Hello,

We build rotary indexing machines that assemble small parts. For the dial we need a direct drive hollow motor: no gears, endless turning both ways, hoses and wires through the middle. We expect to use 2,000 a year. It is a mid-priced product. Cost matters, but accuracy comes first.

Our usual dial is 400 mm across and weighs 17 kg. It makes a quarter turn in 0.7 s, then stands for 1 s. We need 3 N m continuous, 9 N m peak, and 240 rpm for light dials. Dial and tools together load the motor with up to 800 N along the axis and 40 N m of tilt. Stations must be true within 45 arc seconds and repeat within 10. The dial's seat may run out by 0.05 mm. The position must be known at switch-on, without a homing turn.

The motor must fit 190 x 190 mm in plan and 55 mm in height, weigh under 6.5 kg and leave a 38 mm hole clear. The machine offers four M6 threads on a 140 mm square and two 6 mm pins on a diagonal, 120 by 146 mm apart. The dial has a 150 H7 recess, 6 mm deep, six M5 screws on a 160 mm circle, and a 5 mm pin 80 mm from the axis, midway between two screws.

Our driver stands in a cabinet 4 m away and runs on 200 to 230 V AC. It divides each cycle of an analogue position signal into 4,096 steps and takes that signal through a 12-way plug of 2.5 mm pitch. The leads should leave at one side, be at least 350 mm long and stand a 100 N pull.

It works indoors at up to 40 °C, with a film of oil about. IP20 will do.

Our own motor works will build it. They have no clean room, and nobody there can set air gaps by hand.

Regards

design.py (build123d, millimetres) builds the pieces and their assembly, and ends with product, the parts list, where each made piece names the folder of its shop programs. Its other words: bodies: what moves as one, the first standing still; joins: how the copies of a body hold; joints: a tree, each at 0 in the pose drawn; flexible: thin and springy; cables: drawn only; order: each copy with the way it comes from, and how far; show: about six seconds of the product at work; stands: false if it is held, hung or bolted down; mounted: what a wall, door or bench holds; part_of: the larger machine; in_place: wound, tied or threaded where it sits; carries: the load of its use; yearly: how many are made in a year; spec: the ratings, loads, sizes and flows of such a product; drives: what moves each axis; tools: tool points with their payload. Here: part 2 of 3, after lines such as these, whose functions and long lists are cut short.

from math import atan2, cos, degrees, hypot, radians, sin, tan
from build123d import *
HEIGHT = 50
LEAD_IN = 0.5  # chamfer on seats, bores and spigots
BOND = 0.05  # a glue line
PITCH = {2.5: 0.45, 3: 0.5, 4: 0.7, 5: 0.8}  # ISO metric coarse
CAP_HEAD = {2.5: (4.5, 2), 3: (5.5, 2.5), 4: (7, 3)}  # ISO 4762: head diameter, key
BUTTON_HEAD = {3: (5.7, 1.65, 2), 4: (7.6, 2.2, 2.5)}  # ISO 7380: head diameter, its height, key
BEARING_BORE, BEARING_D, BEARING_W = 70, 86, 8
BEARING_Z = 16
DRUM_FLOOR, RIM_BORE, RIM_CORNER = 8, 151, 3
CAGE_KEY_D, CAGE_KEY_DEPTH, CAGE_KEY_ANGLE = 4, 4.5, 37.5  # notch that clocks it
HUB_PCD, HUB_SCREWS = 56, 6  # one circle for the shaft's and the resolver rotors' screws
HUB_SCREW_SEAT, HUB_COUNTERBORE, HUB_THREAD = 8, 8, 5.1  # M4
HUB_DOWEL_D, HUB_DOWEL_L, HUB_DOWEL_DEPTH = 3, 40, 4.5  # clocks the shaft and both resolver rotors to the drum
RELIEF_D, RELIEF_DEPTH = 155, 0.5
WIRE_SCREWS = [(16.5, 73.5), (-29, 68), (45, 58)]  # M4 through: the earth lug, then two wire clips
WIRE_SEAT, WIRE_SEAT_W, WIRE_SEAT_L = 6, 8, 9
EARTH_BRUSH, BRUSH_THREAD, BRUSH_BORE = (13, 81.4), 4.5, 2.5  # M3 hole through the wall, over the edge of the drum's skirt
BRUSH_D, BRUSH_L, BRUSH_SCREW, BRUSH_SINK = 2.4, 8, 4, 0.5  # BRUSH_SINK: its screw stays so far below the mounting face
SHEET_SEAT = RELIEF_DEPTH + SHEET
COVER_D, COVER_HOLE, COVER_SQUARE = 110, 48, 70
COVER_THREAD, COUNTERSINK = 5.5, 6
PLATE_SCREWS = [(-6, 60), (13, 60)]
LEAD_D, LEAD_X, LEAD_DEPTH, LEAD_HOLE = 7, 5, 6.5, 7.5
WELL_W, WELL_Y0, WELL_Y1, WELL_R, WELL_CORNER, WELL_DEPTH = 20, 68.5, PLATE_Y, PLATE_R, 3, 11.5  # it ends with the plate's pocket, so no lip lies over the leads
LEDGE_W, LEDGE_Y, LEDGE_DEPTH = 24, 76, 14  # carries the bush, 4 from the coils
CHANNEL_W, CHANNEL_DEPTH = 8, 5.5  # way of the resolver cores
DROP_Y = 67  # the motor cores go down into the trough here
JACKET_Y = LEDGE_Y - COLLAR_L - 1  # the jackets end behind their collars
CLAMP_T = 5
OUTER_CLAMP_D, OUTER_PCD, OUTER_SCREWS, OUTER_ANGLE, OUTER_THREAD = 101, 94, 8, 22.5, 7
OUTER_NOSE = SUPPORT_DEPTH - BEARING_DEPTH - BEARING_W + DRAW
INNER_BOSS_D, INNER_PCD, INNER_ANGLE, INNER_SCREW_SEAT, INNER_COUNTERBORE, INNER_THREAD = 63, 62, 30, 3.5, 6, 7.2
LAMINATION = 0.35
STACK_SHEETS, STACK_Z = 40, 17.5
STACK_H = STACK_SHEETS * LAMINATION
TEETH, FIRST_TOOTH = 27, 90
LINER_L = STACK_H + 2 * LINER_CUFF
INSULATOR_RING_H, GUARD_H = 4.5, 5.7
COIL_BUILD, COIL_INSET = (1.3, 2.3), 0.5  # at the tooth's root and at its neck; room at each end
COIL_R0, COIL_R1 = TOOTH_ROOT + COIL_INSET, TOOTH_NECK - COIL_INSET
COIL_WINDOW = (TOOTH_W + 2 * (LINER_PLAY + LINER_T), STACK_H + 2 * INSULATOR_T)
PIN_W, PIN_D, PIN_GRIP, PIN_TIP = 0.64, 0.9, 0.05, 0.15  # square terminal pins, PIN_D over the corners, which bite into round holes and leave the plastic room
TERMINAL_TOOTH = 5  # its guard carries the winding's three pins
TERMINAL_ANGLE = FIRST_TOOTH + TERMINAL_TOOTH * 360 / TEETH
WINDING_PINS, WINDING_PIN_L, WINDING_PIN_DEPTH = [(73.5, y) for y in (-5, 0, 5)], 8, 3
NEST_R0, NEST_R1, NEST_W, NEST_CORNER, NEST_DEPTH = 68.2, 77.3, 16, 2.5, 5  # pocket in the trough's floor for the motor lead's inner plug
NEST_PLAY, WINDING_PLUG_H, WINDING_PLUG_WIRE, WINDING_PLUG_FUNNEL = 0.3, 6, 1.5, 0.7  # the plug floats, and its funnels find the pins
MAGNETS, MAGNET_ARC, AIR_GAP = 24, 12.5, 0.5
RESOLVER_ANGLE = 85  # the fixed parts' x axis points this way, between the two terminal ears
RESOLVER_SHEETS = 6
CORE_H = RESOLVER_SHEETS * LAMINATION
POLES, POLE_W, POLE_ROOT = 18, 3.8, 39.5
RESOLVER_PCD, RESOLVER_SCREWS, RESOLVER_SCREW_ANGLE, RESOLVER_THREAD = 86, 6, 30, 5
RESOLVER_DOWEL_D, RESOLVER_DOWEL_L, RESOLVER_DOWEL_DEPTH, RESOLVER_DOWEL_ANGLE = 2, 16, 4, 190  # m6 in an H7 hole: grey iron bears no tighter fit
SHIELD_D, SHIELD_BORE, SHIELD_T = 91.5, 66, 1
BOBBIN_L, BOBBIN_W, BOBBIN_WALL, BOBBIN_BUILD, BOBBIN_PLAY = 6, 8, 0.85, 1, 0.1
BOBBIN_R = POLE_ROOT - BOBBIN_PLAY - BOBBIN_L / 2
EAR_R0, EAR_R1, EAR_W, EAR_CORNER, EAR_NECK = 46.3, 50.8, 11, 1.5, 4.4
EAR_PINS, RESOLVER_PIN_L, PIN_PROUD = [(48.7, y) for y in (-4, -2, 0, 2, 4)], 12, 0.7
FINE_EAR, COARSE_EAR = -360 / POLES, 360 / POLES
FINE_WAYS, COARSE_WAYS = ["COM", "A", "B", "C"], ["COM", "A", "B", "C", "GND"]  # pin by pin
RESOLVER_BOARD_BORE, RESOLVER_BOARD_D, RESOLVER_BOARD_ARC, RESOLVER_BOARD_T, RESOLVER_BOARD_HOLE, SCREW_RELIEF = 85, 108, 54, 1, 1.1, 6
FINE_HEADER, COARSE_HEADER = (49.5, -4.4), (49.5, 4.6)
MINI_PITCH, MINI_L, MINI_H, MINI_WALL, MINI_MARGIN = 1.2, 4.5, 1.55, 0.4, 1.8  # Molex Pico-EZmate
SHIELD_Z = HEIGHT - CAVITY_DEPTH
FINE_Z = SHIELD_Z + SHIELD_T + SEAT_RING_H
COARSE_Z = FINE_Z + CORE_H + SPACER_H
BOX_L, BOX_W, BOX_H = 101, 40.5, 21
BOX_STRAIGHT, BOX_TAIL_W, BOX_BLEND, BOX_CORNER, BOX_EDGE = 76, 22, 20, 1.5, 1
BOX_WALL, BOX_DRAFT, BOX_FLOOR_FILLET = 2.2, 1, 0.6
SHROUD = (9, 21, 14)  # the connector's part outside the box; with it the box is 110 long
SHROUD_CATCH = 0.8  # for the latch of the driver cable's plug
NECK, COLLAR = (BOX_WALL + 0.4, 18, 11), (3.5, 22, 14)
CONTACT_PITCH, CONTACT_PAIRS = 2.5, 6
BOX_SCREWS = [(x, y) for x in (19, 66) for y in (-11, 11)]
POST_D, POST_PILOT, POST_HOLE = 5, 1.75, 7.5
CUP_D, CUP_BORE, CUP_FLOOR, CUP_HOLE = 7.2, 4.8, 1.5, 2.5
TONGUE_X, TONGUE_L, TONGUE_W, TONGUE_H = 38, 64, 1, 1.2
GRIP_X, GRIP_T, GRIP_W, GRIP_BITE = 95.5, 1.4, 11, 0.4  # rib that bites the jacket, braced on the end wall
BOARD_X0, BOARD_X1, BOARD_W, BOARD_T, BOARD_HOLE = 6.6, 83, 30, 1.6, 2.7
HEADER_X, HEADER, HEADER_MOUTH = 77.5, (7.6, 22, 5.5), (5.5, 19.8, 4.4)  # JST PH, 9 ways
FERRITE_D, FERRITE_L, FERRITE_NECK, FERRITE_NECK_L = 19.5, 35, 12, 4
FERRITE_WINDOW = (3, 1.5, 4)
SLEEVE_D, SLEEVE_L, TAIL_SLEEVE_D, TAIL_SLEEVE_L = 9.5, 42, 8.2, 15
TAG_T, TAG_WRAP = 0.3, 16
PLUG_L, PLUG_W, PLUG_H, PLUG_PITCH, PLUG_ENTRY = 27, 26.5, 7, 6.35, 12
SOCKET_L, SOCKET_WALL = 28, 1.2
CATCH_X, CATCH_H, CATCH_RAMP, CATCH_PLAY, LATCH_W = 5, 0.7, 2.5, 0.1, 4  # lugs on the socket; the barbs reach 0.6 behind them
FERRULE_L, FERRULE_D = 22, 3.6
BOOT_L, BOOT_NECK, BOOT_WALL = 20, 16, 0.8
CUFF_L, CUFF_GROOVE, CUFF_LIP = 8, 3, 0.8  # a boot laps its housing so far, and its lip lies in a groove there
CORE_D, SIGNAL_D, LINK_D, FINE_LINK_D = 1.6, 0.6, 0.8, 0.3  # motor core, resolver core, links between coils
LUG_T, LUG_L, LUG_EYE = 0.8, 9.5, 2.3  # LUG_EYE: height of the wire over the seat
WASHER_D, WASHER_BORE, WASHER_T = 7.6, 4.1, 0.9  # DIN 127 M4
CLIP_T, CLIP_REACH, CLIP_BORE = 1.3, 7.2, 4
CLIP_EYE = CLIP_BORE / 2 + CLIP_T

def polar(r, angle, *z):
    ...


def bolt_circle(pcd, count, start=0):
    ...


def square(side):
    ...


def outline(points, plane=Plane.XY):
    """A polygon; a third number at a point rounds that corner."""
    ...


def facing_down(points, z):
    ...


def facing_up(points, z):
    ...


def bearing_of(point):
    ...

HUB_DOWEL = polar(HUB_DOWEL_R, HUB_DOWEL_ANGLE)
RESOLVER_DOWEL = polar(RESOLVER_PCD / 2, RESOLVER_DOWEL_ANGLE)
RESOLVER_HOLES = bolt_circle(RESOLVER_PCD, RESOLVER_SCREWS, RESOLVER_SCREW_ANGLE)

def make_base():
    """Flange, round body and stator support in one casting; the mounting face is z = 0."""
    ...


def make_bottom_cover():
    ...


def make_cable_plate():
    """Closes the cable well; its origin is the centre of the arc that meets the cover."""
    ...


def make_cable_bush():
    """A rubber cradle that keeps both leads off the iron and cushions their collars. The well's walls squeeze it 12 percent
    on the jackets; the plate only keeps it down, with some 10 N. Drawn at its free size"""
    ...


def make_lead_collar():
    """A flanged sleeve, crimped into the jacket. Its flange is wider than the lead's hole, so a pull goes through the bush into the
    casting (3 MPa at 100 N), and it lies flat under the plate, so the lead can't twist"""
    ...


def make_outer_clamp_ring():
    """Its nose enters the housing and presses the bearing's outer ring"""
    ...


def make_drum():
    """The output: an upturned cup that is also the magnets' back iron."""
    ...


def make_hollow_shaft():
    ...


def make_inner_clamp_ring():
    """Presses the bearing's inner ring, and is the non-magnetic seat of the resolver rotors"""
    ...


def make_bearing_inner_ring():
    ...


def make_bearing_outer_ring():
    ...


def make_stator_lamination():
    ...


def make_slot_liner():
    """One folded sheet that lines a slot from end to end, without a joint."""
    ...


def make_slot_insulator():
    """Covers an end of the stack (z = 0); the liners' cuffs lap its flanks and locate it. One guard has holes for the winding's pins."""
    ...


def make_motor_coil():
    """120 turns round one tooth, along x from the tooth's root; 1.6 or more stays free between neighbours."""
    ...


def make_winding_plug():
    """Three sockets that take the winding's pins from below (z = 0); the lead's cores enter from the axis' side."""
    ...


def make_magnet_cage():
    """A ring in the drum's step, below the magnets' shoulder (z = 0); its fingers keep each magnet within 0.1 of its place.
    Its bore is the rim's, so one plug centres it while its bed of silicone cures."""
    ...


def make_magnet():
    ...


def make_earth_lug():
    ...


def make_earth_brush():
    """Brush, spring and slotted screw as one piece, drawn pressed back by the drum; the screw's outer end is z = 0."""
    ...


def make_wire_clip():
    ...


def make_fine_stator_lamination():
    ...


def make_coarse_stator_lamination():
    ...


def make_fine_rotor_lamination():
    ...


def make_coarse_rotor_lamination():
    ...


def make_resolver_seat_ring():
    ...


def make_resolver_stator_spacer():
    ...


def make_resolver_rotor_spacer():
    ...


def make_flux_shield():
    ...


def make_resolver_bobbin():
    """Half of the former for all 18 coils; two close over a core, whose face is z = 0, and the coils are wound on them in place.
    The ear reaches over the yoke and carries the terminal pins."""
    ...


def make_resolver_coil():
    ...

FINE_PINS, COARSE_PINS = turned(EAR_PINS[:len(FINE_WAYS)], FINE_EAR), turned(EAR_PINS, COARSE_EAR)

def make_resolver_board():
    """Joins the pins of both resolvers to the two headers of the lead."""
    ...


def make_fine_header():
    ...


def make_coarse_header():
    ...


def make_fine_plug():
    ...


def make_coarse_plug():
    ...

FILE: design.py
# ---------------------------------------------------------------- box on the resolver lead

def box_plan(inset):
    w, tail = BOX_W / 2 - inset, BOX_TAIL_W / 2 - 0.7 * inset
    side = [(inset, w, BOX_CORNER), (BOX_STRAIGHT, w, BOX_BLEND - inset), (BOX_L - inset, tail, BOX_CORNER)]
    return outline([(x, -y, r) for x, y, r in side] + side[::-1])


def box_skin():
    """The outside of one half, solid."""
    with BuildPart() as skin:
        extrude(box_plan(0), BOX_H / 2, taper=BOX_DRAFT)
        fillet(skin.edges().group_by(Axis.Z)[-1], BOX_EDGE)
    return skin.part


def box_hollow():
    with BuildPart() as hollow:
        extrude(box_plan(BOX_WALL), BOX_H / 2 - BOX_WALL, taper=BOX_DRAFT)
        fillet(hollow.edges().group_by(Axis.Z)[-1], BOX_FLOOR_FILLET)
    return hollow.part


def box_half():
    """What both halves share: wall, a notch for the connector's neck, and the lead's grip."""
    skin, hollow, play = box_skin(), box_hollow(), 0.3
    with BuildPart() as half:
        add(skin)
        add(hollow, mode=Mode.SUBTRACT)
        with BuildSketch():
            Rectangle(2 * NECK[0], NECK[1] + 2 * play)
        extrude(amount=(NECK[2] + play) / 2, taper=BOX_DRAFT, mode=Mode.SUBTRACT)
        with BuildSketch():
            tip, reach = GRIP_T - play, BOX_L - BOX_WALL / 2 - GRIP_X
            with Locations((GRIP_X, 0)):
                Rectangle(tip, GRIP_W)
                with GridLocations(0, GRIP_W - tip, 1, 2):
                    Rectangle(reach, tip, align=(Align.MIN, Align.CENTER))
        extrude(amount=BOX_H / 2 - BOX_WALL / 2, taper=-BOX_DRAFT)
        with Locations((GRIP_X, 0)):
            Cylinder(LEAD_D / 2 - GRIP_BITE, 2 * GRIP_T, rotation=(0, 90, 0), mode=Mode.SUBTRACT)
        with Locations((BOX_L, 0)):
            Cylinder((LEAD_D + play) / 2, 3 * BOX_WALL, rotation=(0, 90, 0), mode=Mode.SUBTRACT)
    return half.part


def box_bosses(d):
    with BuildSketch(Plane.XY.offset(BOARD_T / 2)) as bosses:
        with Locations(BOX_SCREWS):
            Circle(d / 2)
    return bosses.sketch


def tongues(play):
    with BuildSketch() as strips:
        with Locations([(TONGUE_X, side * (BOX_W / 2 - BOX_WALL + TONGUE_W / 2)) for side in (-1, 1)]):
            Rectangle(TONGUE_L + 2 * play, TONGUE_W + 2 * play)
    return strips.sketch


def make_box_base():
    shell = box_half()
    with BuildPart() as base:
        add(shell)
        extrude(tongues(0), TONGUE_H, dir=(0, 0, -1), taper=BOX_DRAFT)
        extrude(box_bosses(POST_D), BOX_H / 2 - BOX_WALL, taper=-BOX_DRAFT)
        extrude(box_bosses(POST_PILOT), POST_HOLE, taper=0.6, mode=Mode.SUBTRACT)
    return base.part


def screw_cups():
    """The wells in the lid that take the screw heads."""
    with BuildPart() as cups:
        with BuildSketch(Plane.XY.offset(BOARD_T / 2 + CUP_FLOOR)):
            with Locations(BOX_SCREWS):
                Circle(CUP_BORE / 2)
        extrude(amount=BOX_H / 2, taper=-BOX_DRAFT)
    return cups.part


def make_box_lid():
    shell, cups = box_half(), screw_cups()
    with BuildPart() as lid:
        add(shell)
        extrude(tongues(0.1), TONGUE_H + 0.2, taper=BOX_DRAFT, mode=Mode.SUBTRACT)
        extrude(box_bosses(CUP_D), BOX_H / 2 - BOX_WALL, taper=-BOX_DRAFT)
        add(cups, mode=Mode.SUBTRACT)
        extrude(box_bosses(CUP_HOLE), CUP_FLOOR, mode=Mode.SUBTRACT)
    return lid.part


def make_matching_board():
    """Six trimmers, set at the works before the lid goes on, match the resolver phases; a memory holds the calibration"""
    with BuildPart() as board:
        with BuildSketch():
            with Locations((BOARD_X0, 0)):
                Rectangle(BOARD_X1 - BOARD_X0, BOARD_W, align=(Align.MIN, Align.CENTER))
            with Locations(BOX_SCREWS):
                Circle(BOARD_HOLE / 2, mode=Mode.SUBTRACT)
        extrude(amount=BOARD_T)
    return board.part


def catch(x, y, height):
    """A lug on the face at y: a ramp that starts at x, and a square back."""
    return [(x, y), (x + CATCH_RAMP, y + height), (x + CATCH_RAMP + LEAD_IN, y + height), (x + CATCH_RAMP + LEAD_IN, y)]


def make_resolver_connector():
    """A keyed 12-way header with a catch, whose two rows of tails straddle the board; the box's end face is x = 0."""
    before, behind = (Align.MAX, Align.CENTER, Align.CENTER), (Align.MIN, Align.CENTER, Align.CENTER)
    (length, w, h), wall, pin = SHROUD, 1.5, 0.8
    with BuildPart() as header:
        Box(*SHROUD, align=before)
        fillet(header.edges().filter_by(Axis.X), pin)
        Box(*NECK, align=behind)
        with Locations((NECK[0], 0)):
            Box(*COLLAR, align=behind)
        with Locations((-wall, 0)):
            Box(length, w - 2 * wall, h - 4 * wall, align=before, mode=Mode.SUBTRACT)
        with Locations((-wall, 0, wall)):
            Box(length, 2 * CONTACT_PITCH, h - 4 * wall, align=before, mode=Mode.SUBTRACT)  # keyway
        extrude(outline(catch(pin - length, h / 2, SHROUD_CATCH), Plane.XZ), CONTACT_PITCH, both=True)
        with BuildSketch(Plane.YZ.offset(wall - length)):
            with GridLocations(CONTACT_PITCH, BOARD_T + pin, CONTACT_PAIRS, 2):
                Rectangle(pin, pin)
        extrude(amount=length + BOARD_X0 + 2)
    return header.part


def make_board_header():
    with BuildPart() as header:
        Box(*HEADER)
        with Locations((HEADER[0] / 2, 0)):
            Box(*HEADER_MOUTH, align=(Align.MAX, Align.CENTER, Align.CENTER), mode=Mode.SUBTRACT)
            Box(HEADER_MOUTH[0], 12, HEADER[2], align=(Align.MAX, Align.CENTER, Align.MIN), mode=Mode.SUBTRACT)  # keyway
    return header.part


def make_board_plug():
    depth, w, h = HEADER_MOUTH
    with BuildPart() as plug:
        Box(depth + 1.5, w, h, align=(Align.MIN, Align.CENTER, Align.CENTER))
        Box(depth + 1.5, 11.8, HEADER[2] / 2, align=(Align.MIN, Align.CENTER, Align.MIN))  # key
    return plug.part


# ---------------------------------------------------------------- bought fittings on the leads; the lead runs along x

def make_ferrite():
    """A snap-on shell whose conical ends grip the jacket."""
    end, r, groove = FERRITE_L / 2, FERRITE_D / 2 - 0.5, 0.4
    side = [(end, LEAD_D / 2), (end, FERRITE_NECK / 2), (end - FERRITE_NECK_L, r)]
    section = side + [(-x, y) for x, y in reversed(side)]
    with BuildPart() as ferrite:
        revolve(outline(section), Axis.X)
        Box(end, 6, FERRITE_D)  # latch on one side, hinge on the other
        Box(FERRITE_L, groove, FERRITE_D, mode=Mode.SUBTRACT)  # seam
        with BuildSketch(Plane.XZ):  # a spring tongue in each half presses its core
            Rectangle(2 * (end - FERRITE_NECK_L) - 1, 8)
            Rectangle(2 * (end - FERRITE_NECK_L) - 3, 6.5, mode=Mode.SUBTRACT)
        extrude(amount=FERRITE_D, both=True, mode=Mode.SUBTRACT)
        revolve(outline([(x, y - 2 * groove) for x, y in section]), Axis.X)
        with Locations([Rot(45 + 90 * k, 0, 0) * Pos(side * (end - FERRITE_NECK_L), 0, r) for k in range(4) for side in (-1, 1)]):
            Box(*FERRITE_WINDOW, mode=Mode.SUBTRACT)  # windows under the hooks that hold the cores
        Cylinder(LEAD_D / 2, FERRITE_L, rotation=(0, 90, 0), mode=Mode.SUBTRACT)
    return ferrite.part


def tube_section(d, bore):
    with BuildSketch(Plane.YZ) as section:
        Circle(d / 2)
        Circle(bore / 2, mode=Mode.SUBTRACT)
    return section.sketch


def make_lead_sleeve():
    with BuildPart() as sleeve:
        extrude(tube_section(SLEEVE_D, LEAD_D), SLEEVE_L / 2, both=True)
    return sleeve.part


def make_tail_sleeve():
    with BuildPart() as sleeve:
        extrude(tube_section(TAIL_SLEEVE_D, LEAD_D), -TAIL_SLEEVE_L)
    return sleeve.part


def make_warning_tag():
    with BuildPart() as tag:
        extrude(tube_section(LEAD_D + 2 * TAG_T, LEAD_D), TAG_WRAP / 2, both=True)
        extrude(outline([(-18, 1), (-1, -15), (16, -5), (20, 2), (14, 7), (-10, 8)], Plane.XY.offset(LEAD_D / 2 + TAG_T / 3)), TAG_T)
    return tag.part


def plug_ways(x):
    with BuildSketch(Plane.YZ.offset(x)) as ways:
        with GridLocations(PLUG_PITCH, 0, 4, 1):
            Circle(2.2)
    return ways.sketch


def oval(x, grow=0):
    with BuildSketch(Plane.YZ.offset(x)) as section:
        SlotOverall(PLUG_W + 2 * grow, PLUG_H + 2 * grow)
    return section.sketch


def boot_spigot():
    """The grooved back of a housing, from its end (x = 0) to its body."""
    with BuildPart() as spigot:
        extrude(oval(0), CUFF_L - CUFF_GROOVE)
        extrude(oval(0, -CUFF_LIP), CUFF_L)
    return spigot.part


def make_motor_plug():
    """Four ways in line, keyed by two bevels, with a barbed latch on each side that lets go when its tail is pressed; its body starts at x = 0."""
    spigot, edge = boot_spigot(), PLUG_W / 2
    hook, barb = PLUG_L - PLUG_ENTRY + CATCH_X + CATCH_PLAY, edge + SOCKET_WALL + CATCH_PLAY
    latch = [(2, edge + 4.6), (2, edge + 3.4), (10, edge + 2), (10, edge), (12, edge), (12, barb + CATCH_H), (hook, barb + CATCH_H), (hook, barb),
             (hook + 1.5, barb), (hook + 4, barb + CATCH_H + CATCH_PLAY), (hook + 4, edge + 3.2), (11, edge + 3.2)]
    with BuildPart() as plug:
        extrude(plug_nose(0), PLUG_L)
        with Locations((-CUFF_L, 0)):
            add(spigot)
        for side in (-1, 1):
            extrude(outline([(x, side * y) for x, y in latch]), LATCH_W / 2, both=True)
        extrude(plug_ways(-CUFF_L), 6, mode=Mode.SUBTRACT)
    return plug.part


def plug_nose(x):
    w, h = PLUG_W / 2, PLUG_H / 2
    return outline([(-w, -h), (w, -h), (w, h - 1), (w - 1, h), (1 - w, h), (-w, h - 1)], Plane.YZ.offset(x))


def make_motor_socket():
    """The extension cable's half of the connector; its mouth is x = 0."""
    spigot, lug = boot_spigot(), catch(CATCH_X - CATCH_RAMP - LEAD_IN, PLUG_W / 2 + SOCKET_WALL, CATCH_H)
    with BuildPart() as socket:
        with BuildSketch(Plane.YZ):
            RectangleRounded(PLUG_W + 2 * SOCKET_WALL, PLUG_H + 2 * SOCKET_WALL, SOCKET_WALL)
        extrude(amount=SOCKET_L)
        with Locations(Location((SOCKET_L + CUFF_L, 0), 180)):
            add(spigot)
        for side in (-1, 1):
            extrude(outline([(x, side * y) for x, y in lug]), LATCH_W / 2, both=True)
        extrude(plug_nose(0), PLUG_ENTRY, mode=Mode.SUBTRACT)
        extrude(plug_ways(SOCKET_L + CUFF_L), -6, mode=Mode.SUBTRACT)
    return socket.part


def make_strain_relief_boot():
    """Shrunk and bonded over the spigot of a housing, which ends at x = 0, and on to the jacket.
    100 N is 0.3 MPa of shear in the neck's glue, 0.2 in the cuff's, and 5.1 MPa in the wall."""
    spigot = boot_spigot()
    with BuildPart() as boot:
        for grow, mode in ((BOOT_WALL, Mode.ADD), (0, Mode.SUBTRACT)):
            with BuildSketch(Plane.YZ.offset(BOOT_L)) as neck:
                SlotOverall(LEAD_D + 2 * grow + CATCH_PLAY, LEAD_D + 2 * grow)
            loft([oval(0, grow).face(), neck.sketch.face()], mode=mode)
            extrude(neck.sketch, BOOT_NECK, mode=mode)
        extrude(oval(0, BOOT_WALL), -CUFF_L)
        with Locations(Rot(0, 0, 180)):
            add(spigot, mode=Mode.SUBTRACT)
    return boot.part


def make_core_ferrule():
    with BuildPart() as ferrule:
        r = FERRULE_D / 2
        revolve(outline([(3, 0), (FERRULE_L + 7, 0), (FERRULE_L + 7, 0.8), (FERRULE_L, 0.8), (FERRULE_L - 2, r), (0, r), (0, CORE_D / 2), (3, CORE_D / 2)]), Axis.X)
    return ferrule.part


# ---------------------------------------------------------------- standard parts

def make_cap_screw(m, length):
    head, key = CAP_HEAD[m]
    with BuildPart() as screw:
        revolve(outline([(0, -length), (0.38 * m, -length), (m / 2, 0.12 * m - length), (m / 2, 0), (head / 2, 0), (head / 2, 0.9 * m), (head / 2 - 0.1 * m, m), (0, m)], Plane.XZ), Axis.Z)
        with BuildSketch(Plane.XY.offset(m)):
            RegularPolygon(key / 2, 6, major_radius=False)
        extrude(amount=-0.55 * m, mode=Mode.SUBTRACT)
    return screw.part


def cross_recess_screw(section, top, span):
    with BuildPart() as screw:
        revolve(outline(section, Plane.XZ), Axis.Z)
        for plane in (Plane.XZ, Plane.YZ):
            extrude(outline([(-span / 2, top), (-span / 6, top - span / 2), (span / 6, top - span / 2), (span / 2, top)], plane), span / 8, both=True, mode=Mode.SUBTRACT)
    return screw.part


def make_cover_screw():
    """ISO 7046 M3 x 6; z = 0 is the face in which the countersink is cut."""
    cone = (COUNTERSINK - 3) / 2
    return cross_recess_screw([(0, -6), (1.2, -6), (1.5, -5.7), (1.5, -cone), (2.75, 1.25 - cone), (2.75, 0), (0, 0)], 0, 3.2)


def make_box_screw():
    return cross_recess_screw([(0, -9.5), (0.2, -9.5), (1.1, -7.7), (1.1, 0), (2.1, 0), (2.1, 1.1), (1.4, 1.8), (0, 1.8)], 1.8, 2)


def make_button_screw(m, length):
    head, high, key = BUTTON_HEAD[m]
    with BuildPart() as screw:
        with BuildSketch(Plane.XZ):
            with BuildLine():
                Polyline((0.4 * m, high), (0, high), (0, -length), (0.38 * m, -length), (m / 2, 0.12 * m - length), (m / 2, 0), (head / 2, 0), (head / 2, 0.15 * high))
                RadiusArc((head / 2, 0.15 * high), (0.4 * m, high), -m)
            make_face()
        revolve(axis=Axis.Z)
        with BuildSketch(Plane.XY.offset(high)):
            RegularPolygon(key / 2, 6, major_radius=False)
        extrude(amount=-0.6 * high, mode=Mode.SUBTRACT)
    return screw.part


def make_earth_washer():
    """A split lock washer, pressed flat."""
    with BuildPart() as washer:
        with BuildSketch():
            Circle(WASHER_D / 2)
            Circle(WASHER_BORE / 2, mode=Mode.SUBTRACT)
            Rectangle(WASHER_D, WASHER_T / 2, align=(Align.MIN, Align.CENTER), mode=Mode.SUBTRACT)
        extrude(amount=WASHER_T)
    return washer.part


def make_dowel(d, length):
    with BuildPart() as dowel:
        Cylinder(d / 2, length, align=(Align.CENTER, Align.CENTER, Align.MIN))
        chamfer(dowel.edges().filter_by(GeomType.CIRCLE), d / 10)
    return dowel.part


def make_terminal_pin(length):
    with BuildPart() as pin:
        Box(PIN_W, PIN_W, length, align=(Align.CENTER, Align.CENTER, Align.MIN))
        chamfer(pin.edges().filter_by(Axis.Z, reverse=True), PIN_TIP)
    return pin.part


# ---------------------------------------------------------------- places

def lying(point, heading, rise=0, roll=0):
    """A place whose x axis has this heading and rise."""
    return Pos(*point) * Rot(0, 0, heading) * Rot(0, -rise, 0) * Rot(roll, 0, 0)


LEAD_Z = HEIGHT - LEAD_DEPTH
STACK_MID = STACK_Z + STACK_H / 2
TOOTH_AT = [lying((0, 0, STACK_MID), FIRST_TOOTH + k * 360 / TEETH) for k in range(TEETH)]
INSULATOR_AT = [TOOTH_AT[TERMINAL_TOOTH] * Rot(flip, 0, 0) * Pos(0, 0, STACK_H / 2) for flip in (0, 180)]
WINDING_PLUG_AT = lying((0, 0, HEIGHT - NEST_DEPTH - WINDING_PLUG_H), TERMINAL_ANGLE)
RESOLVER_AT = Rot(0, 0, RESOLVER_ANGLE)
FINE_AT, COARSE_AT = [lying((0, 0, z + CORE_H / 2), RESOLVER_ANGLE + ear) for z, ear in ((FINE_Z, FINE_EAR), (COARSE_Z, COARSE_EAR))]
RESOLVER_BOARD_AT = RESOLVER_AT * Pos(0, 0, HEIGHT - CHANNEL_DEPTH)
FINE_HEADER_AT, COARSE_HEADER_AT = [RESOLVER_BOARD_AT * Pos(*p, RESOLVER_BOARD_T) for p in (FINE_HEADER, COARSE_HEADER)]
LUG_AT, *CLIP_AT = [lying((*p, HEIGHT - WIRE_SEAT), bearing_of(p) + 180, roll=180) for p in WIRE_SCREWS]
BOX_AT = lying((-229.5, 29.5, 22), -26, roll=75)
FERRITE_AT = lying((-100, 3.5, 37.5), 237, -28)
TAG_AT = lying((-84.5, 37.5, 55), 256, -14)
SLEEVE_AT = lying((-67, 78.5, 59.5), 241, -3)
PLUG_AT = lying((19, 111, LEAD_Z + (LEAD_D + PLUG_H) / 2 + SOCKET_WALL), 180)
SOCKET_AT = PLUG_AT * Pos(PLUG_L - PLUG_ENTRY, 0, 0)
BOOT_AT = [PLUG_AT * Pos(-CUFF_L, 0, 0) * Rot(0, 0, 180), SOCKET_AT * Pos(SOCKET_L + CUFF_L, 0, 0)]
TAIL_AT = lying((-202, 113, 18), 258, -18)
FERRULE_AT = [lying((x, y, 11), heading, -18) for x, y, heading in ((-215.7, 99, 247), (-211, 96.5, 251), (-206, 95, 255), (-200.8, 96, 271))]
LID_AT = BOX_AT * Rot(180, 0, 0)
HEADER_AT = LID_AT * Pos(HEADER_X, 0, (BOARD_T + HEADER[2]) / 2)
CAP_SCREWS = {"Shaft screw": (4, 12), "Inner clamp screw": (3, 10), "Resolver stator screw": (2.5, 16), "Resolver rotor screw": (2.5, 12)}
# Low heads: the outer clamp's stay 2.45 from the drum's forged web, which may stand 1.3 proud; the others 3 or more from the coils
BUTTON_SCREWS = {"Outer clamp screw": (3, 10), "Earth screw": (4, 6), "Clip screw": (4, 8)}


# ---------------------------------------------------------------- wiring

def way(place, direction):
    """A direction of a place, in the product's frame."""
    return list((place * Pos(*direction)).position - place.position)


def via(point, direction, place=Location()):
    """A point of a cable and its direction there."""
    return ["fixed", list((place * Pos(*point)).position), way(place, direction)]


def straight(place, x0, x1, y=0, z=0):
    direction = (1 if x1 > x0 else -1, 0, 0)
    return [via((x0, y, z), direction, place), via((x1, y, z), direction, place)]


def round_axis(r, angle, z, turn=1):
    return via(polar(r, angle, z), polar(turn, angle + 90, 0))


def cable(d, colour, *through):
    return {"d": d, "finish": colour, "through": list(through)}


def coil_top(r):
    """Height of a motor coil over the middle of the stack."""
    return COIL_WINDOW[1] / 2 + COIL_BUILD[0] + (COIL_BUILD[1] - COIL_BUILD[0]) * (r - COIL_R0) / (COIL_R1 - COIL_R0)


def on_coil(tooth, r, direction):
    """The top of a motor coil at this radius, where its wire ends."""
    return via((r, 0, coil_top(r) + LINK_D / 2), direction, TOOTH_AT[tooth % TEETH])


def over_coils(a, b, r):
    """A sleeved wire's way over the coils between teeth a and b, and down on to b."""
    turn = 1 if b > a else -1
    over = [round_axis(r, FIRST_TOOTH + (k + turn / 2) * 360 / TEETH, STACK_MID + coil_top(r) + LINK_D, turn) for k in range(a, b, turn)]
    return [*over, on_coil(b, r, (0, turn, -0.1))]


def motor_links():
    """Each phase starts on its pin and has three groups of three neighbouring coils, in series, the middle ones wound the other way;
    the three ends meet in the star point."""
    link = lambda a, b, r: cable(LINK_D, "copper", on_coil(a, r, (0, 1, 0.1)), *over_coils(a, b, r))
    links, ends = [], []
    for side, (x, y), r in zip((-1, 0, 1), WINDING_PINS, PHASE_LANES):
        first, pin = TERMINAL_TOOTH + 3 * side, via((x - PIN_W, y, GUARD_H + LINK_D / 2 + BOND), (-1, 0, 0), INSULATOR_AT[0])
        start = over_coils(TERMINAL_TOOTH + side, first, START_LANE) if side else [on_coil(first, START_LANE, (-1, 0, -0.1))]
        teeth = [first + 9 * group + k for group in range(3) for k in range(3)]
        links += [cable(LINK_D, "copper", pin, *start), *[link(a, b, r) for a, b in zip(teeth, teeth[1:])]]
        ends.append(teeth[-1])
    return links + [link(a, b, STAR_LANE) for a, b in zip(ends, ends[1:])]


def resolver_wires(place, side, names, chains):
    """The crossovers of a resolver, varnished down on the side that faces the other one. A chain lists the poles that one wire
    winds in turn, and the pins that it is wrapped on and soldered to."""
    top = side * (CORE_H / 2 + BOBBIN_WALL + BOBBIN_BUILD + FINE_LINK_D / 2)
    wires = []
    for lane, chain in enumerate(chains):
        r = BOBBIN_R + (lane - 1) * 3 * FINE_LINK_D
        on_poles = lambda a, b, turn: [via((r, 0, top), (0, turn, 0), place * Rot(0, 0, k * 360 / POLES)) for k in range(a, b, turn)]
        for a, b in zip(chain, chain[1:]):
            pin, pole = (a, b) if a in names else (b, a)
            if pin in names:
                (x, y), pole = EAR_PINS[names.index(pin)], (pole + POLES // 2) % POLES - POLES // 2
                start = on_poles(pole, 0, 1 if pole < 0 else -1) if pole else [via((r, 0, top), (1, 0, 0), place)]
                along_ear = [via((reach, y / 3, top + side * FINE_LINK_D / 2), (1, 0, 0), place) for reach in (POLE_ROOT, EAR_R0 - 1)]
                route = [*start, *along_ear, via((x - PIN_W / 2, y, top - side * FINE_LINK_D), (1, y / 3, 0), place)]
            else:
                route = on_poles(a, b + 1, 1)
            wires.append(cable(FINE_LINK_D, "copper", *route))
    return wires


def resolver_cores():
    """From the jacket along the channel to the two plugs."""
    ends = [(at, (k - (len(names) - 1) / 2) * MINI_PITCH) for at, names in ((FINE_HEADER_AT, FINE_WAYS), (COARSE_HEADER_AT, COARSE_WAYS)) for k in range(len(names))]
    lane = lambda k: LEAD_X + (len(ends) // 2 - k) * (SIGNAL_D + BOND)
    z = HEIGHT - CHANNEL_DEPTH + 2 * SIGNAL_D
    return [cable(SIGNAL_D, "grey plastic", via((lane(k), JACKET_Y, LEAD_Z + 1.5), INWARD), via((lane(k), DROP_Y, z), INWARD), via((lane(k), 59, z), INWARD),
                  via((MINI_L / 2, y, (MINI_H + MINI_WALL) / 2), (-1, 0, 0), at)) for k, (at, y) in enumerate(ends)]


def phase_core(colour, x, z, drop, eye, lane, pin):
    """From the jacket (x, z) down into the trough, through the clip's eye, along a lane and into the winding's plug."""
    y, across, high = WINDING_PINS[pin][1], CLIP_REACH + eye[0], CLIP_EYE + eye[1]
    return cable(CORE_D, colour, via((x, JACKET_Y, z), INWARD), *drop, *[via((across, k, high), (0, 1, 0), CLIP_AT[0]) for k in (-4, 4)],
                 round_axis(lane, TERMINAL_ANGLE - 20, TROUGH_WIRE_Z), via((lane, y - (NEST_R0 - lane), WINDING_PLUG_WIRE), (0, 1, 0), WINDING_PLUG_AT),
                 *straight(WINDING_PLUG_AT, NEST_R0 + NEST_PLAY, NEST_R0 + 2 * CORE_D, y, WINDING_PLUG_WIRE))


def boot_cores(place):
    """From the jacket into the housing; the earth core has a bow of slack, so that it is the last to part."""
    bow = [via((BOOT_L / 2, 2.6, 1.9), (-1, 0.3, 0), place), via((3, WAYS[-1] - 1.5, 0.6), (-1, 0.8, -0.2), place)]
    return [cable(CORE_D, colour, via((BOOT_L, y0, 0), (-1, 0, 0), place), *(bow if colour == CORE_COLOURS[-1] else []), *straight(place, -1, -6, y1))
            for colour, y0, y1 in zip(CORE_COLOURS, SPREAD, WAYS)]


PHASE_LANES, STAR_LANE, START_LANE = (58.5, 59.7, 60.9), 62.1, 63.3  # radii of the wires that lie on the motor's coils
TROUGH_WIRE_Z = HEIGHT - NEST_DEPTH - WINDING_PLUG_H + WINDING_PLUG_WIRE
# The fine rotor's teeth stand alike at every third pole: three phases in star.
FINE_CHAINS = [[phase, *range(first, POLES, 3), "COM"] for first, phase in enumerate("ABC")]
# The eccentric rotor is read by three half bridges, each three poles and the three opposite them, tapped between. A tap's voltage has no even
# harmonics, whatever the leakage and the temperature, and three phases cancel the third: 0.25 degrees of error are left, and 1.2 with the stator
# at the end of its play, where 1.36 would pick the wrong fine tooth. That play's share is a fixed offset, which the calibration memory takes out.
COARSE_CHAINS = [["COM", *range(first, first + 3), phase, *range(first + 9, first + 12), "GND"] for first, phase in zip((0, 6, 12), "ABC")]
UP, DOWN = [0, 0, 1], [0, 0, -1]
INWARD, OUTWARD = (0, -1, 0), (0, 1, 0)
CORE_COLOURS = ["red plastic", "white plastic", "black plastic", "green plastic"]
WAYS = [(k - 1.5) * PLUG_PITCH for k in range(4)]
SPREAD = [(k - 1.5) * CORE_D for k in range(4)]

leads = [
    # motor lead, 400 long
    cable(LEAD_D, "black rubber", via((-LEAD_X, JACKET_Y, LEAD_Z), OUTWARD), via((-LEAD_X, 128, LEAD_Z), OUTWARD), via((12, 190, 22), (0.6, 0.7, -0.4)),
          via((76, 212, 5), (1, 0, 0)), via((126, 162, 22), (0, -1, 0.4)), *straight(BOOT_AT[0], BOOT_L + BOOT_NECK + 10, BOOT_L)),
    *boot_cores(BOOT_AT[0] * Rot(180, 0, 0)),
    # motor extension cable to the driver's terminals; its 4 m are drawn short
    *boot_cores(BOOT_AT[1]),
    cable(LEAD_D, "black rubber", *straight(BOOT_AT[1], BOOT_L, BOOT_L + BOOT_NECK), via((-112, 138, 38), (-0.7, 0.7, -0.2)), via((-160, 166, 30), (-1, 0, -0.1)),
          *straight(TAIL_AT, -TAIL_SLEEVE_L, 0)),
    *[cable(CORE_D, colour, via((0, y, 0), (1, 0, 0), TAIL_AT), *straight(at, 0, 3)) for colour, y, at in zip(CORE_COLOURS, SPREAD, FERRULE_AT)],
    # resolver lead, 400 long
    cable(LEAD_D, "black rubber", via((LEAD_X, JACKET_Y, LEAD_Z), OUTWARD), via((LEAD_X, 122, LEAD_Z), OUTWARD), via((16, 160, 49), (0, 1, 0.2)),
          via((-15, 191, 58), (-1, 0, 0.1)), via((-46, 160, 63), INWARD), via((-46, 128, 63), (-0.05, -1, 0)),
          *straight(SLEEVE_AT, -SLEEVE_L / 2, SLEEVE_L / 2), *straight(TAG_AT, -TAG_WRAP / 3, TAG_WRAP / 3),
          *straight(FERRITE_AT, -FERRITE_L / 2, FERRITE_L / 2 - 3), *straight(LID_AT, BOX_L, GRIP_X - GRIP_T)),
    *[cable(SIGNAL_D, "grey plastic", via((GRIP_X - GRIP_T, k * SIGNAL_D, 1.5), (-1, 0, 0), LID_AT), via((HEADER[0] / 2 + 1.5, 2 * k, 0), (-1, 0, 0), HEADER_AT))
      for k in range(-4, 5)],
]
inner_wires = [
    phase_core("red plastic", -5.85, 42.65, [via((-7.5, 65.7, 41.1), (-1, -1, -0.7)), via((-14, 63.4, 40.1), (-1, 0.1, 0.2))], (-0.85, -0.2), 63, 0),
    phase_core("white plastic", -5.85, 44.35, [via((-6.4, 64.8, 41.9), (-0.6, -1, -1)), via((-11.1, 62.1, 39.1), (-1, -0.1, -0.2))], (0, 1.15), 61.2, 1),
    phase_core("black plastic", -4.15, 44.35, [via((-4.8, 64, 41.6), (-0.6, -1, -0.7)), via((-9.8, 60.8, 39.9), (-1, -0.2, 0))], (0.85, -0.2), 59.4, 2),
    # the earth core takes a long loop through the other clip, so that it is the last to part
    cable(CORE_D, "green plastic", via((-4.15, JACKET_Y, 42.65), INWARD), via((-2.6, 64, 40.1), (0.6, -1, -0.5)), round_axis(58, 84, TROUGH_WIRE_Z, -1),
          *[round_axis(57, angle, TROUGH_WIRE_Z, -1) for angle in (70, 55, 40)], via(polar(62, 35, TROUGH_WIRE_Z), polar(1, 35, 0)), round_axis(67, 40, TROUGH_WIRE_Z),
          *[via((CLIP_REACH, k, CLIP_EYE), (0, 1, 0), CLIP_AT[1]) for k in (-4, 4)], round_axis(60.5, 71, TROUGH_WIRE_Z),
          *straight(LUG_AT, LUG_L - 0.5, LUG_L - 3, z=LUG_EYE)),
    *resolver_cores(),
    *motor_links(),
    *resolver_wires(FINE_AT, 1, FINE_WAYS, FINE_CHAINS),
    *resolver_wires(COARSE_AT, -1, COARSE_WAYS, COARSE_CHAINS),
]

if __name__ == "__main__":
    stator_sheet, insulator, motor_coil, magnet = make_stator_lamination(), make_slot_insulator(), make_motor_coil(), make_magnet()
    fine_stator, coarse_stator = make_fine_stator_lamination(), make_coarse_stator_lamination()
    fine_rotor, coarse_rotor = make_fine_rotor_lamination(), make_coarse_rotor_lamination()
    bobbin, resolver_coil, clip, ferrule = make_resolver_bobbin(), make_resolver_coil(), make_wire_clip(), make_core_ferrule()
    cover_screw, box_screw, boot, liner, collar = make_cover_screw(), make_box_screw(), make_strain_relief_boot(), make_slot_liner(), make_lead_collar()
    winding_pin, resolver_pin = make_terminal_pin(WINDING_PIN_L), make_terminal_pin(RESOLVER_PIN_L)
    screw = {**{name: make_cap_screw(*size) for name, size in CAP_SCREWS.items()}, **{name: make_button_screw(*size) for name, size in BUTTON_SCREWS.items()}}
    sheets = lambda z, count=RESOLVER_SHEETS: [Location((0, 0, z + k * LAMINATION)) for k in range(count)]
    assembly = Compound(children=[
        Location((0, 0, HEIGHT)) * make_base(),  # Base-1
        Location((0, 0, HEIGHT - SHEET_SEAT)) * make_bottom_cover(),  # Bottom cover-1
        Location((0, 0, HEIGHT - SHEET_SEAT)) * make_cable_plate(),  # Cable plate-1

        *[at * cover_screw for at in facing_up(square(COVER_SQUARE) + PLATE_SCREWS, HEIGHT - RELIEF_DEPTH)],  # Cover screw
        Location((0, LEDGE_Y, HEIGHT - WELL_DEPTH)) * make_cable_bush(),  # Cable bush-1
        *[Location((x, LEDGE_Y, LEAD_Z), (90, 0, 0)) * collar for x in (-LEAD_X, LEAD_X)],  # Lead collar
        WINDING_PLUG_AT * make_winding_plug(),  # Winding plug-1
        LUG_AT * make_earth_lug(),  # Earth lug-1
        LUG_AT * Pos(0, 0, LUG_T) * make_earth_washer(),  # Earth washer-1
        LUG_AT * Pos(0, 0, LUG_T + WASHER_T) * screw["Earth screw"],  # Earth screw-1
        Location((*EARTH_BRUSH, HEIGHT - BRUSH_SINK)) * make_earth_brush(),  # Earth brush-1
        *[at * clip for at in CLIP_AT],  # Wire clip
        *[at * Pos(0, 0, 2 * CLIP_T) * screw["Clip screw"] for at in CLIP_AT],  # Clip screw
        *[at * Rot(0, 0, FIRST_TOOTH) * stator_sheet for at in sheets(STACK_Z, STACK_SHEETS)],  # Stator lamination
        *[at * insulator for at in INSULATOR_AT],  # Slot insulator
        *[at * Pos(0, 0, -LINER_L / 2) * liner for at in TOOTH_AT],  # Slot liner
        *[INSULATOR_AT[0] * at * winding_pin for at in facing_up(WINDING_PINS, GUARD_H - WINDING_PIN_DEPTH)],  # Winding pin
        *[at * Pos(COIL_R0, 0, 0) * motor_coil for at in TOOTH_AT],  # Motor coil
        Location((0, 0, BEARING_Z)) * make_bearing_outer_ring(),  # Bearing outer ring-1
        Location((0, 0, BEARING_Z)) * make_bearing_inner_ring(),  # Bearing inner ring-1
        Location((0, 0, BEARING_Z - OUTER_NOSE - CLAMP_T)) * make_outer_clamp_ring(),  # Outer clamp ring-1
        *[at * screw["Outer clamp screw"] for at in facing_down(bolt_circle(OUTER_PCD, OUTER_SCREWS, OUTER_ANGLE), BEARING_Z - OUTER_NOSE - CLAMP_T)],  # Outer clamp screw
        Location((0, 0, 0)) * make_drum(),  # Drum-1
        Location((0, 0, STACK_Z), CAGE_KEY_ANGLE) * make_magnet_cage(),  # Magnet cage-1
        *[Location((0, 0, STACK_Z), k * 360 / MAGNETS) * magnet for k in range(MAGNETS)],  # Magnet
        Location((0, 0, DRUM_FLOOR)) * make_hollow_shaft(),  # Hollow shaft-1
        Location((*HUB_DOWEL, DRUM_FLOOR - HUB_DOWEL_DEPTH)) * make_dowel(HUB_DOWEL_D, HUB_DOWEL_L),  # Shaft dowel-1
        *[at * screw["Shaft screw"] for at in facing_up(bolt_circle(HUB_PCD, HUB_SCREWS), DRUM_FLOOR + HUB_SCREW_SEAT)],  # Shaft screw
        Location((0, 0, BEARING_Z + BEARING_W)) * make_inner_clamp_ring(),  # Inner clamp ring-1
        *[at * screw["Inner clamp screw"] for at in facing_up(bolt_circle(INNER_PCD, HUB_SCREWS, INNER_ANGLE), BEARING_Z + BEARING_W + INNER_SCREW_SEAT)],  # Inner clamp screw
        RESOLVER_AT * Pos(*RESOLVER_DOWEL, SHIELD_Z - RESOLVER_DOWEL_DEPTH) * make_dowel(RESOLVER_DOWEL_D, RESOLVER_DOWEL_L),  # Resolver dowel-1
        RESOLVER_AT * Pos(0, 0, SHIELD_Z) * make_flux_shield(),  # Flux shield-1
        RESOLVER_AT * Pos(0, 0, SHIELD_Z + SHIELD_T) * make_resolver_seat_ring(),  # Resolver seat ring-1
        *[RESOLVER_AT * at * fine_stator for at in sheets(FINE_Z)],  # Fine stator lamination
        *[at * fine_rotor for at in sheets(FINE_Z)],  # Fine rotor lamination
        RESOLVER_AT * Pos(0, 0, FINE_Z + CORE_H) * make_resolver_stator_spacer(),  # Resolver stator spacer-1
        Location((0, 0, FINE_Z + CORE_H)) * make_resolver_rotor_spacer(),  # Resolver rotor spacer-1
        *[RESOLVER_AT * at * coarse_stator for at in sheets(COARSE_Z)],  # Coarse stator lamination
        *[at * coarse_rotor for at in sheets(COARSE_Z)],  # Coarse rotor lamination
        *[at * Rot(flip, 0, 0) * Pos(0, 0, CORE_H / 2) * bobbin for at in (FINE_AT, COARSE_AT) for flip in (0, 180)],  # Resolver bobbin
        *[at * Rot(0, 0, k * 360 / POLES) * Pos(BOBBIN_R, 0, CORE_H / 2) * resolver_coil for at in (FINE_AT, COARSE_AT) for k in range(POLES)],  # Resolver coil
        *[RESOLVER_BOARD_AT * at * resolver_pin for at in facing_down(FINE_PINS + COARSE_PINS, RESOLVER_BOARD_T + PIN_PROUD)],  # Resolver pin
        RESOLVER_BOARD_AT * make_resolver_board(),  # Resolver board-1
        FINE_HEADER_AT * make_fine_header(),  # Fine header-1
        FINE_HEADER_AT * make_fine_plug(),  # Fine plug-1
        COARSE_HEADER_AT * make_coarse_header(),  # Coarse header-1
        COARSE_HEADER_AT * make_coarse_plug(),  # Coarse plug-1
        *[RESOLVER_AT * at * screw["Resolver stator screw"] for at in facing_up(RESOLVER_HOLES, COARSE_Z + CORE_H)],  # Resolver stator screw
        *[at * screw["Resolver rotor screw"] for at in facing_up(bolt_circle(HUB_PCD, HUB_SCREWS), COARSE_Z + CORE_H)],  # Resolver rotor screw
        BOX_AT * make_box_base(),  # Box base-1
        LID_AT * make_box_lid(),  # Box lid-1
        *[LID_AT * at * box_screw for at in facing_up(BOX_SCREWS, BOARD_T / 2 + CUP_FLOOR)],  # Box screw
        LID_AT * Pos(0, 0, -BOARD_T / 2) * make_matching_board(),  # Matching board-1
        LID_AT * make_resolver_connector(),  # Resolver connector-1
        HEADER_AT * make_board_header(),  # Board header-1
        HEADER_AT * Pos(HEADER[0] / 2 - HEADER_MOUTH[0], 0, 0) * make_board_plug(),  # Board plug-1
        FERRITE_AT * make_ferrite(),  # Ferrite-1
        TAG_AT * Rot(0, 0, 180) * make_warning_tag(),  # Warning tag-1
        SLEEVE_AT * make_lead_sleeve(),  # Lead sleeve-1
        TAIL_AT * make_tail_sleeve(),  # Tail sleeve-1
        PLUG_AT * make_motor_plug(),  # Motor plug-1
        SOCKET_AT * make_motor_socket(),  # Motor socket-1
        *[at * boot for at in BOOT_AT],  # Strain relief boot
        *[at * ferrule for at in FERRULE_AT],  # Core ferrule
    ])


def copies(name, count, first=1):
    return [f"{name}-{k}" for k in range(first, first + count)]


def put(names, direction=None, travel=60):
    step = {"put": [names] if isinstance(names, str) else names}
    return {**step, "from": direction, "travel": travel} if direction else step


def stacked(name, count):
    first, *rest = copies(name, count)
    return [put(first), *[put(sheet, UP, 5) for sheet in rest]]


def bonded(name, count):
    sheets = copies(name, count)
    return [[a, b, "glue"] for a, b in zip(sheets, sheets[1:])]


def resolver_stator_steps(name, bobbins, pins, coils):
    """The sheets are stacked, the bobbin's halves closed over them and pinned, and a needle winds all 18 coils."""
    return [*stacked(name, RESOLVER_SHEETS), put(bobbins[0], UP, 10), put(bobbins[1], DOWN, 10), put(pins, UP, 20), {"put": coils, "in_place": "wound"}]


def resolver_stator_joins(bobbins, pins, coils):
    return [*[[pin, half, "press"] for pin in pins for half in bobbins], *[[pin, "Resolver board-1", "solder"] for pin in pins],
            *[[coil, half, "glue"] for coil in coils for half in bobbins]]  # impregnating varnish


def made(folder, material, finish):
    return {"folder": folder, "material": material, "finish": finish}


def bought(name, material, finish, grams):
    return {"bought": name, "material": material, "finish": finish, "grams": grams}


OFF_LID = way(LID_AT, UP)
FINE_WINDING = copies("Resolver bobbin", 2), copies("Resolver pin", len(FINE_WAYS)), copies("Resolver coil", POLES)
COARSE_WINDING = copies("Resolver bobbin", 2, 3), copies("Resolver pin", len(COARSE_WAYS), len(FINE_WAYS) + 1), copies("Resolver coil", POLES, POLES + 1)
CORE_STEEL = "electrical steel M270-35A"  # phosphated to insulate the sheets
BEARING = "crossed roller bearing 70 x 86 x 8, sealed and preloaded"
MOTOR_CONNECTOR = "4-way power connector, 6.35 pitch, 600 V 12 A, latched plug and socket"
BOARD_CONNECTOR = "JST PH 9-way connector, 2 A, header and plug"
FINE_CONNECTOR, COARSE_CONNECTOR = [f"Molex Pico-EZmate {len(names)}-way connector, 50 V 1.5 A, header and plug" for names in (FINE_WAYS, COARSE_WAYS)]

product = {
    "name": "Direct drive hollow actuator, 9 N m",
    "yearly": 2000,
    "pieces": {
        "Base": made("base", "cast iron", "grey cast iron"),
        "Drum": made("drum", "steel C45", "nickel"),
        "Hollow shaft": made("hollow_shaft", "steel C45", "nickel"),
        "Outer clamp ring": made("outer_clamp_ring", "alloy steel 42CrMo4", "blackened steel"),
        "Inner clamp ring": made("inner_clamp_ring", "stainless steel 303", "stainless steel"),
        "Bottom cover": made("bottom_cover", "steel DC01", "zinc steel"),
        "Cable plate": made("cable_plate", "steel DC01", "zinc steel"),
        "Cable bush": made("cable_bush", "rubber NBR", "black rubber"),
        "Stator lamination": made("stator_lamination", CORE_STEEL, "steel"),
        "Slot insulator": made("slot_insulator", "PBT-GF30 V0", "#e6e0c8 plastic"),
        "Slot liner": made("slot_liner", "PET", "#f0e8d0 plastic"),
        "Magnet cage": made("magnet_cage", "PA6-GF30", "black plastic"),
        "Fine stator lamination": made("fine_stator_lamination", CORE_STEEL, "steel"),
        "Coarse stator lamination": made("coarse_stator_lamination", CORE_STEEL, "steel"),
        "Fine rotor lamination": made("fine_rotor_lamination", CORE_STEEL, "steel"),
        "Coarse rotor lamination": made("coarse_rotor_lamination", CORE_STEEL, "steel"),
        "Resolver bobbin": made("resolver_bobbin", "PBT-GF30 V0", "#e6e0c8 plastic"),
        "Resolver seat ring": made("resolver_seat_ring", "aluminium 6061-T6", "aluminium"),
        "Resolver stator spacer": made("resolver_stator_spacer", "aluminium 6061-T6", "aluminium"),
        "Resolver rotor spacer": made("resolver_rotor_spacer", "aluminium 6061-T6", "aluminium"),
        "Flux shield": made("flux_shield", "steel DC01", "zinc steel"),
        "Box base": made("box_base", "ABS", "black plastic"),
        "Box lid": made("box_lid", "ABS", "black plastic"),
        "Matching board": made("matching_board", "FR4", "green plastic"),
        "Resolver board": made("resolver_board", "FR4", "green plastic"),
        "Motor coil": bought("enamelled copper wire 0.4 mm, class F, 120 turns", "copper", "copper", 8.4),
        "Resolver coil": bought("enamelled copper wire 0.1 mm, 250 turns", "copper", "copper", 0.4),
        "Magnet": bought("NdFeB N42SH arc magnet 17 x 14 x 3, nickel plated", "NdFeB", "nickel", 5.2),  # north and south inward in turn
        "Bearing outer ring": bought(BEARING, "bearing steel 100Cr6", "steel", 56),
        "Bearing inner ring": bought(BEARING, "bearing steel 100Cr6", "steel", 52),  # with the rollers as one band
        **{name: {"bought": f"ISO4762 M{m}x{length}"} for name, (m, length) in CAP_SCREWS.items()},
        "Cover screw": {**bought("ISO 7046 countersunk cross-recess screw M3x6", "steel", "zinc steel", 0.4),
                        "threads": [{"male": True, "d": 3, "pitch": PITCH[3], "from": [0, 0, -1.5], "to": [0, 0, -6]}]},
        **{name: {"bought": f"ISO7380 M{m}x{length}"} for name, (m, length) in BUTTON_SCREWS.items()},
        "Earth washer": bought("DIN 127 lock washer M4", "spring steel", "zinc steel", 0.2),
        "Earth brush": {**bought("copper-graphite earth brush 2.4 x 8 with spring, braid and M3 screw", "brass C260", "copper", 0.5),
                        "threads": [{"male": True, "d": 3, "pitch": PITCH[3], "from": [0, 0, 0], "to": [0, 0, -BRUSH_SCREW]}]},
        "Box screw": {"bought": "TAPPING 2.2x9.5"},
        "Shaft dowel": {"bought": f"ISO2338 {HUB_DOWEL_D}x{HUB_DOWEL_L}"},
        "Resolver dowel": {"bought": f"ISO2338 {RESOLVER_DOWEL_D}x{RESOLVER_DOWEL_L}"},
        "Winding pin": bought(f"tinned terminal pin {PIN_W} square x {WINDING_PIN_L}", "phosphor bronze", "tin", 0.03),
        "Resolver pin": bought(f"tinned terminal pin {PIN_W} square x {RESOLVER_PIN_L}", "phosphor bronze", "tin", 0.04),
        "Winding plug": bought("3-way crimp socket connector, 5 pitch, 300 V 5 A, side entry", "PA6", "white plastic", 1.2),
        "Fine header": bought(FINE_CONNECTOR, "PA6", "black plastic", 0.04),
        "Fine plug": bought(FINE_CONNECTOR, "PA6", "black plastic", 0.05),
        "Coarse header": bought(COARSE_CONNECTOR, "PA6", "black plastic", 0.05),
        "Coarse plug": bought(COARSE_CONNECTOR, "PA6", "black plastic", 0.06),
        "Lead collar": bought("flanged crimp sleeve for 7 mm cable", "brass C260", "tin", 0.7),
        "Earth lug": bought("crimp ring terminal M4, 0.75 mm2", "copper", "tin", 0.45),
        "Wire clip": bought("nylon P-clip 4 mm", "PA6", "white plastic", 0.3),
        "Resolver connector": bought("12-way shrouded connector, 2.5 pitch, 125 V 3 A, straddle mount", "PBT-GF30", "black plastic", 5),
        "Board header": bought(BOARD_CONNECTOR, "PA6", "white plastic", 0.9),
        "Board plug": bought(BOARD_CONNECTOR, "PA6", "white plastic", 0.7),
        "Ferrite": bought("clip-on ferrite 19.5 x 35", "ferrite", "#8d949e plastic", 24),  # two half cores in a hinged shell, drawn shut
        "Warning tag": bought("self-adhesive cable tag", "PET", "white plastic", 0.3),
        "Lead sleeve": bought("heat-shrink sleeve 12 mm", "polyolefin", "black rubber", 1.5),
        "Tail sleeve": bought("heat-shrink sleeve 9.5 mm", "polyolefin", "black rubber", 0.3),
        "Motor plug": bought(MOTOR_CONNECTOR, "PA6", "white plastic", 5),
        "Motor socket": bought(MOTOR_CONNECTOR, "PA6", "white plastic", 6),
        "Strain relief boot": {**bought("adhesive-lined heat-shrink strain relief boot, lipped", "polyolefin", "black rubber", 1.6), "flexible": True},  # slid on wide, then shrunk
        "Core ferrule": bought("crimp pin terminal 0.75 mm2 with marker sleeve", "copper", "white plastic", 0.4),  # tinned pin and PVC sleeve as one piece
    },
    "bodies": {
        "fixed": ["Base-1"],
        "output": ["Drum-1", "Hollow shaft-1", "Shaft dowel-1", "Magnet cage-1", "Bearing inner ring-1", "Inner clamp ring-1", "Resolver rotor spacer-1",
                   *copies("Magnet", MAGNETS), *copies("Shaft screw", HUB_SCREWS), *copies("Inner clamp screw", HUB_SCREWS), *copies("Resolver rotor screw", HUB_SCREWS),
                   *copies("Fine rotor lamination", RESOLVER_SHEETS), *copies("Coarse rotor lamination", RESOLVER_SHEETS)],
    },
    # Both bearing rings slide on to their seats and are clamped with three times the 2.9 kN that 800 N and 40 N m lift them by.
    # Screw torques in N m: shaft 2.8, earth 1.2, clamp rings 0.9, resolvers and cover 0.5, clips 0.3, box 0.15.
    # The earth screw has a lock washer, and the earth brush's screw jams at the end of its thread; the other machine screws take thread locker.
    # Lug, contacts and ferrules are crimped to their cores, collars crimped and boots and sleeves shrunk on the jackets; joins to cables are left out
    "joins": [
        *bonded("Stator lamination", STACK_SHEETS),
        *[[sheet, "Base-1", "glue"] for sheet in copies("Stator lamination", 32)],  # the last eight lie over the undercut
        *[[coil, end, "glue"] for coil in copies("Motor coil", TEETH) for end in copies("Slot insulator", 2)],  # impregnating varnish
        *[[liner, coil, "glue"] for liner, coil in zip(copies("Slot liner", TEETH), copies("Motor coil", TEETH))],
        *[[pin, "Slot insulator-1", "press"] for pin in copies("Winding pin", len(WINDING_PINS))],
        ["Magnet cage-1", "Drum-1", "glue"],  # neutral-cure silicone, which stays elastic and takes up the cage's growth
        *[[magnet, "Drum-1", "glue"] for magnet in copies("Magnet", MAGNETS)],
        *[join for kind in ("Fine stator", "Coarse stator", "Fine rotor", "Coarse rotor") for join in bonded(f"{kind} lamination", RESOLVER_SHEETS)],
        *resolver_stator_joins(*FINE_WINDING),
        *resolver_stator_joins(*COARSE_WINDING),
        ["Fine header-1", "Resolver board-1", "solder"],
        ["Coarse header-1", "Resolver board-1", "solder"],
        ["Shaft dowel-1", "Drum-1", "press"],
        ["Resolver dowel-1", "Base-1", "press"],
        ["Strain relief boot-1", "Motor plug-1", "glue"],
        ["Strain relief boot-2", "Motor socket-1", "glue"],
        ["Resolver connector-1", "Matching board-1", "solder"],
        ["Board header-1", "Matching board-1", "solder"],
    ],
    "joints": [{"name": "index", "type": "hinge", "on": "fixed", "moves": "output", "at": [0, 0, BEARING_Z + BEARING_W / 2], "axis": UP}],
    # 1.5 x 12 pole pairs x 1,080 turns x 0.945 x 0.19 mWb x 1.41 = 4.9 N m for each ampere; with 0.8 N m of friction, 0.8 A rated and 2 A peak.
    # The teeth run at 1.6 T. A phase has 9.3 ohms: 23 W of heat in the copper at rated torque, 2 W in the iron at 240 rpm,
    # and 120 V between lines at peak torque and that speed.
    "drives": [{"joint": "index", "by": ["Stator lamination-20", "Magnet-1"], "rated": 3, "peak": 9, "speed": 1440, "brake": False}],
    "tools": [{"on": "Drum-1", "at": [0, 0, 0], "payload_kg": 81.5}],  # 800 N along the axis
    # The driver stands in its own cabinet (200 to 230 V AC) behind a breaker, and trips on overload; the stop button makes it brake the dial, and only then opens its
    #   safe torque off input, which cuts the motor's power. No brake, no fan.
    # Motor rail: the driver's inverter, three phases to 200 V, 0.8 A rated, 2 A peak; 0.75 mm2 cores U red, V white, W black,
    #   through ferrules, extension cable, 4-way connector, motor lead, winding plug and pins to the 27 coils in star. The green core
    #   earths the base, and the earth brush joins the drum to it.
    # Resolver rail: the driver's oscillator, 5 V at 6 kHz, on the fine or the coarse common in turn; through connector, matching board,
    #   resolver lead, its two plugs, resolver board and pins to 18 coils each. The fine phases, 5 mA each, return through their trimmers to
    #   the driver's converter. The coarse bridges, 10 mA each, return by the ground core, and their taps reach the converter through theirs.
    # Memory rail: 5 V, 5 mA from the driver, through the same connector to the calibration memory on the matching board.
    "cables": leads + inner_wires,
    "order": [
        put("Base-1"),
        # Both leads are threaded in and drawn through the bare base, get their collars, lug and plugs in the open, and are drawn back. Nothing is spliced.
        put("Cable bush-1", UP),
        put(copies("Lead collar", 2), UP),
        put(["Earth lug-1", "Winding plug-1", *copies("Wire clip", 2)], DOWN),
        put("Earth washer-1", DOWN),
        put(["Earth screw-1", *copies("Clip screw", 2)], DOWN),
        {"group": "stator", "steps": [*stacked("Stator lamination", STACK_SHEETS), put("Slot insulator-1", UP, 20), put("Slot insulator-2", DOWN, 20),
                                      put(copies("Slot liner", TEETH), UP, 30), put(copies("Winding pin", len(WINDING_PINS)), UP, 20),
                                      {"put": copies("Motor coil", TEETH), "in_place": "wound"}]},
        put("@stator", DOWN),  # it has no loose wires: the keyway leads its pins into the plug, and the phases are measured before the glue sets
        put(["Bearing outer ring-1", "Bearing inner ring-1"], DOWN),
        put("Outer clamp ring-1", DOWN),
        put(copies("Outer clamp screw", OUTER_SCREWS), DOWN),
        {"group": "rotor", "steps": [put("Drum-1"), put("Hollow shaft-1", UP), put(copies("Shaft screw", HUB_SCREWS), UP),  # clocked by a stepped slip pin in the dowel's holes
                                     # Seat and tube are ground now, true to the drum's spigot; the dowel would stand in the wheel's way. The two stay a pair.
                                     put("Shaft dowel-1", UP), put("Magnet cage-1", UP), put(copies("Magnet", MAGNETS), UP)]},
        put("@rotor", DOWN),  # on a guide mandrel, since the magnets pull sideways
        put("Inner clamp ring-1", UP),
        put(copies("Inner clamp screw", HUB_SCREWS), UP),
        put("Earth brush-1", UP),
        put("Resolver dowel-1", UP),
        put("Flux shield-1", UP),
        put("Resolver seat ring-1", UP),
        {"group": "fine rotor", "steps": stacked("Fine rotor lamination", RESOLVER_SHEETS)},
        put("@fine rotor", UP),
        {"group": "fine stator", "steps": resolver_stator_steps("Fine stator lamination", *FINE_WINDING)},
        put("@fine stator", UP),
        put(["Resolver rotor spacer-1", "Resolver stator spacer-1"], UP),
        {"group": "coarse rotor", "steps": stacked("Coarse rotor lamination", RESOLVER_SHEETS)},
        put("@coarse rotor", UP),
        {"group": "coarse stator", "steps": resolver_stator_steps("Coarse stator lamination", *COARSE_WINDING)},
        put("@coarse stator", UP),
        put([*copies("Resolver rotor screw", HUB_SCREWS), *copies("Resolver stator screw", RESOLVER_SCREWS)], UP),
        {"group": "resolver board", "steps": [put("Resolver board-1"), put(["Fine header-1", "Coarse header-1"], UP, 10)]},
        put("@resolver board", UP),  # on to the nine pins, which are soldered from above
        put(["Fine plug-1", "Coarse plug-1"], UP),
        put("Cable plate-1", UP),
        put("Bottom cover-1", UP),
        put(copies("Cover screw", 6), UP),
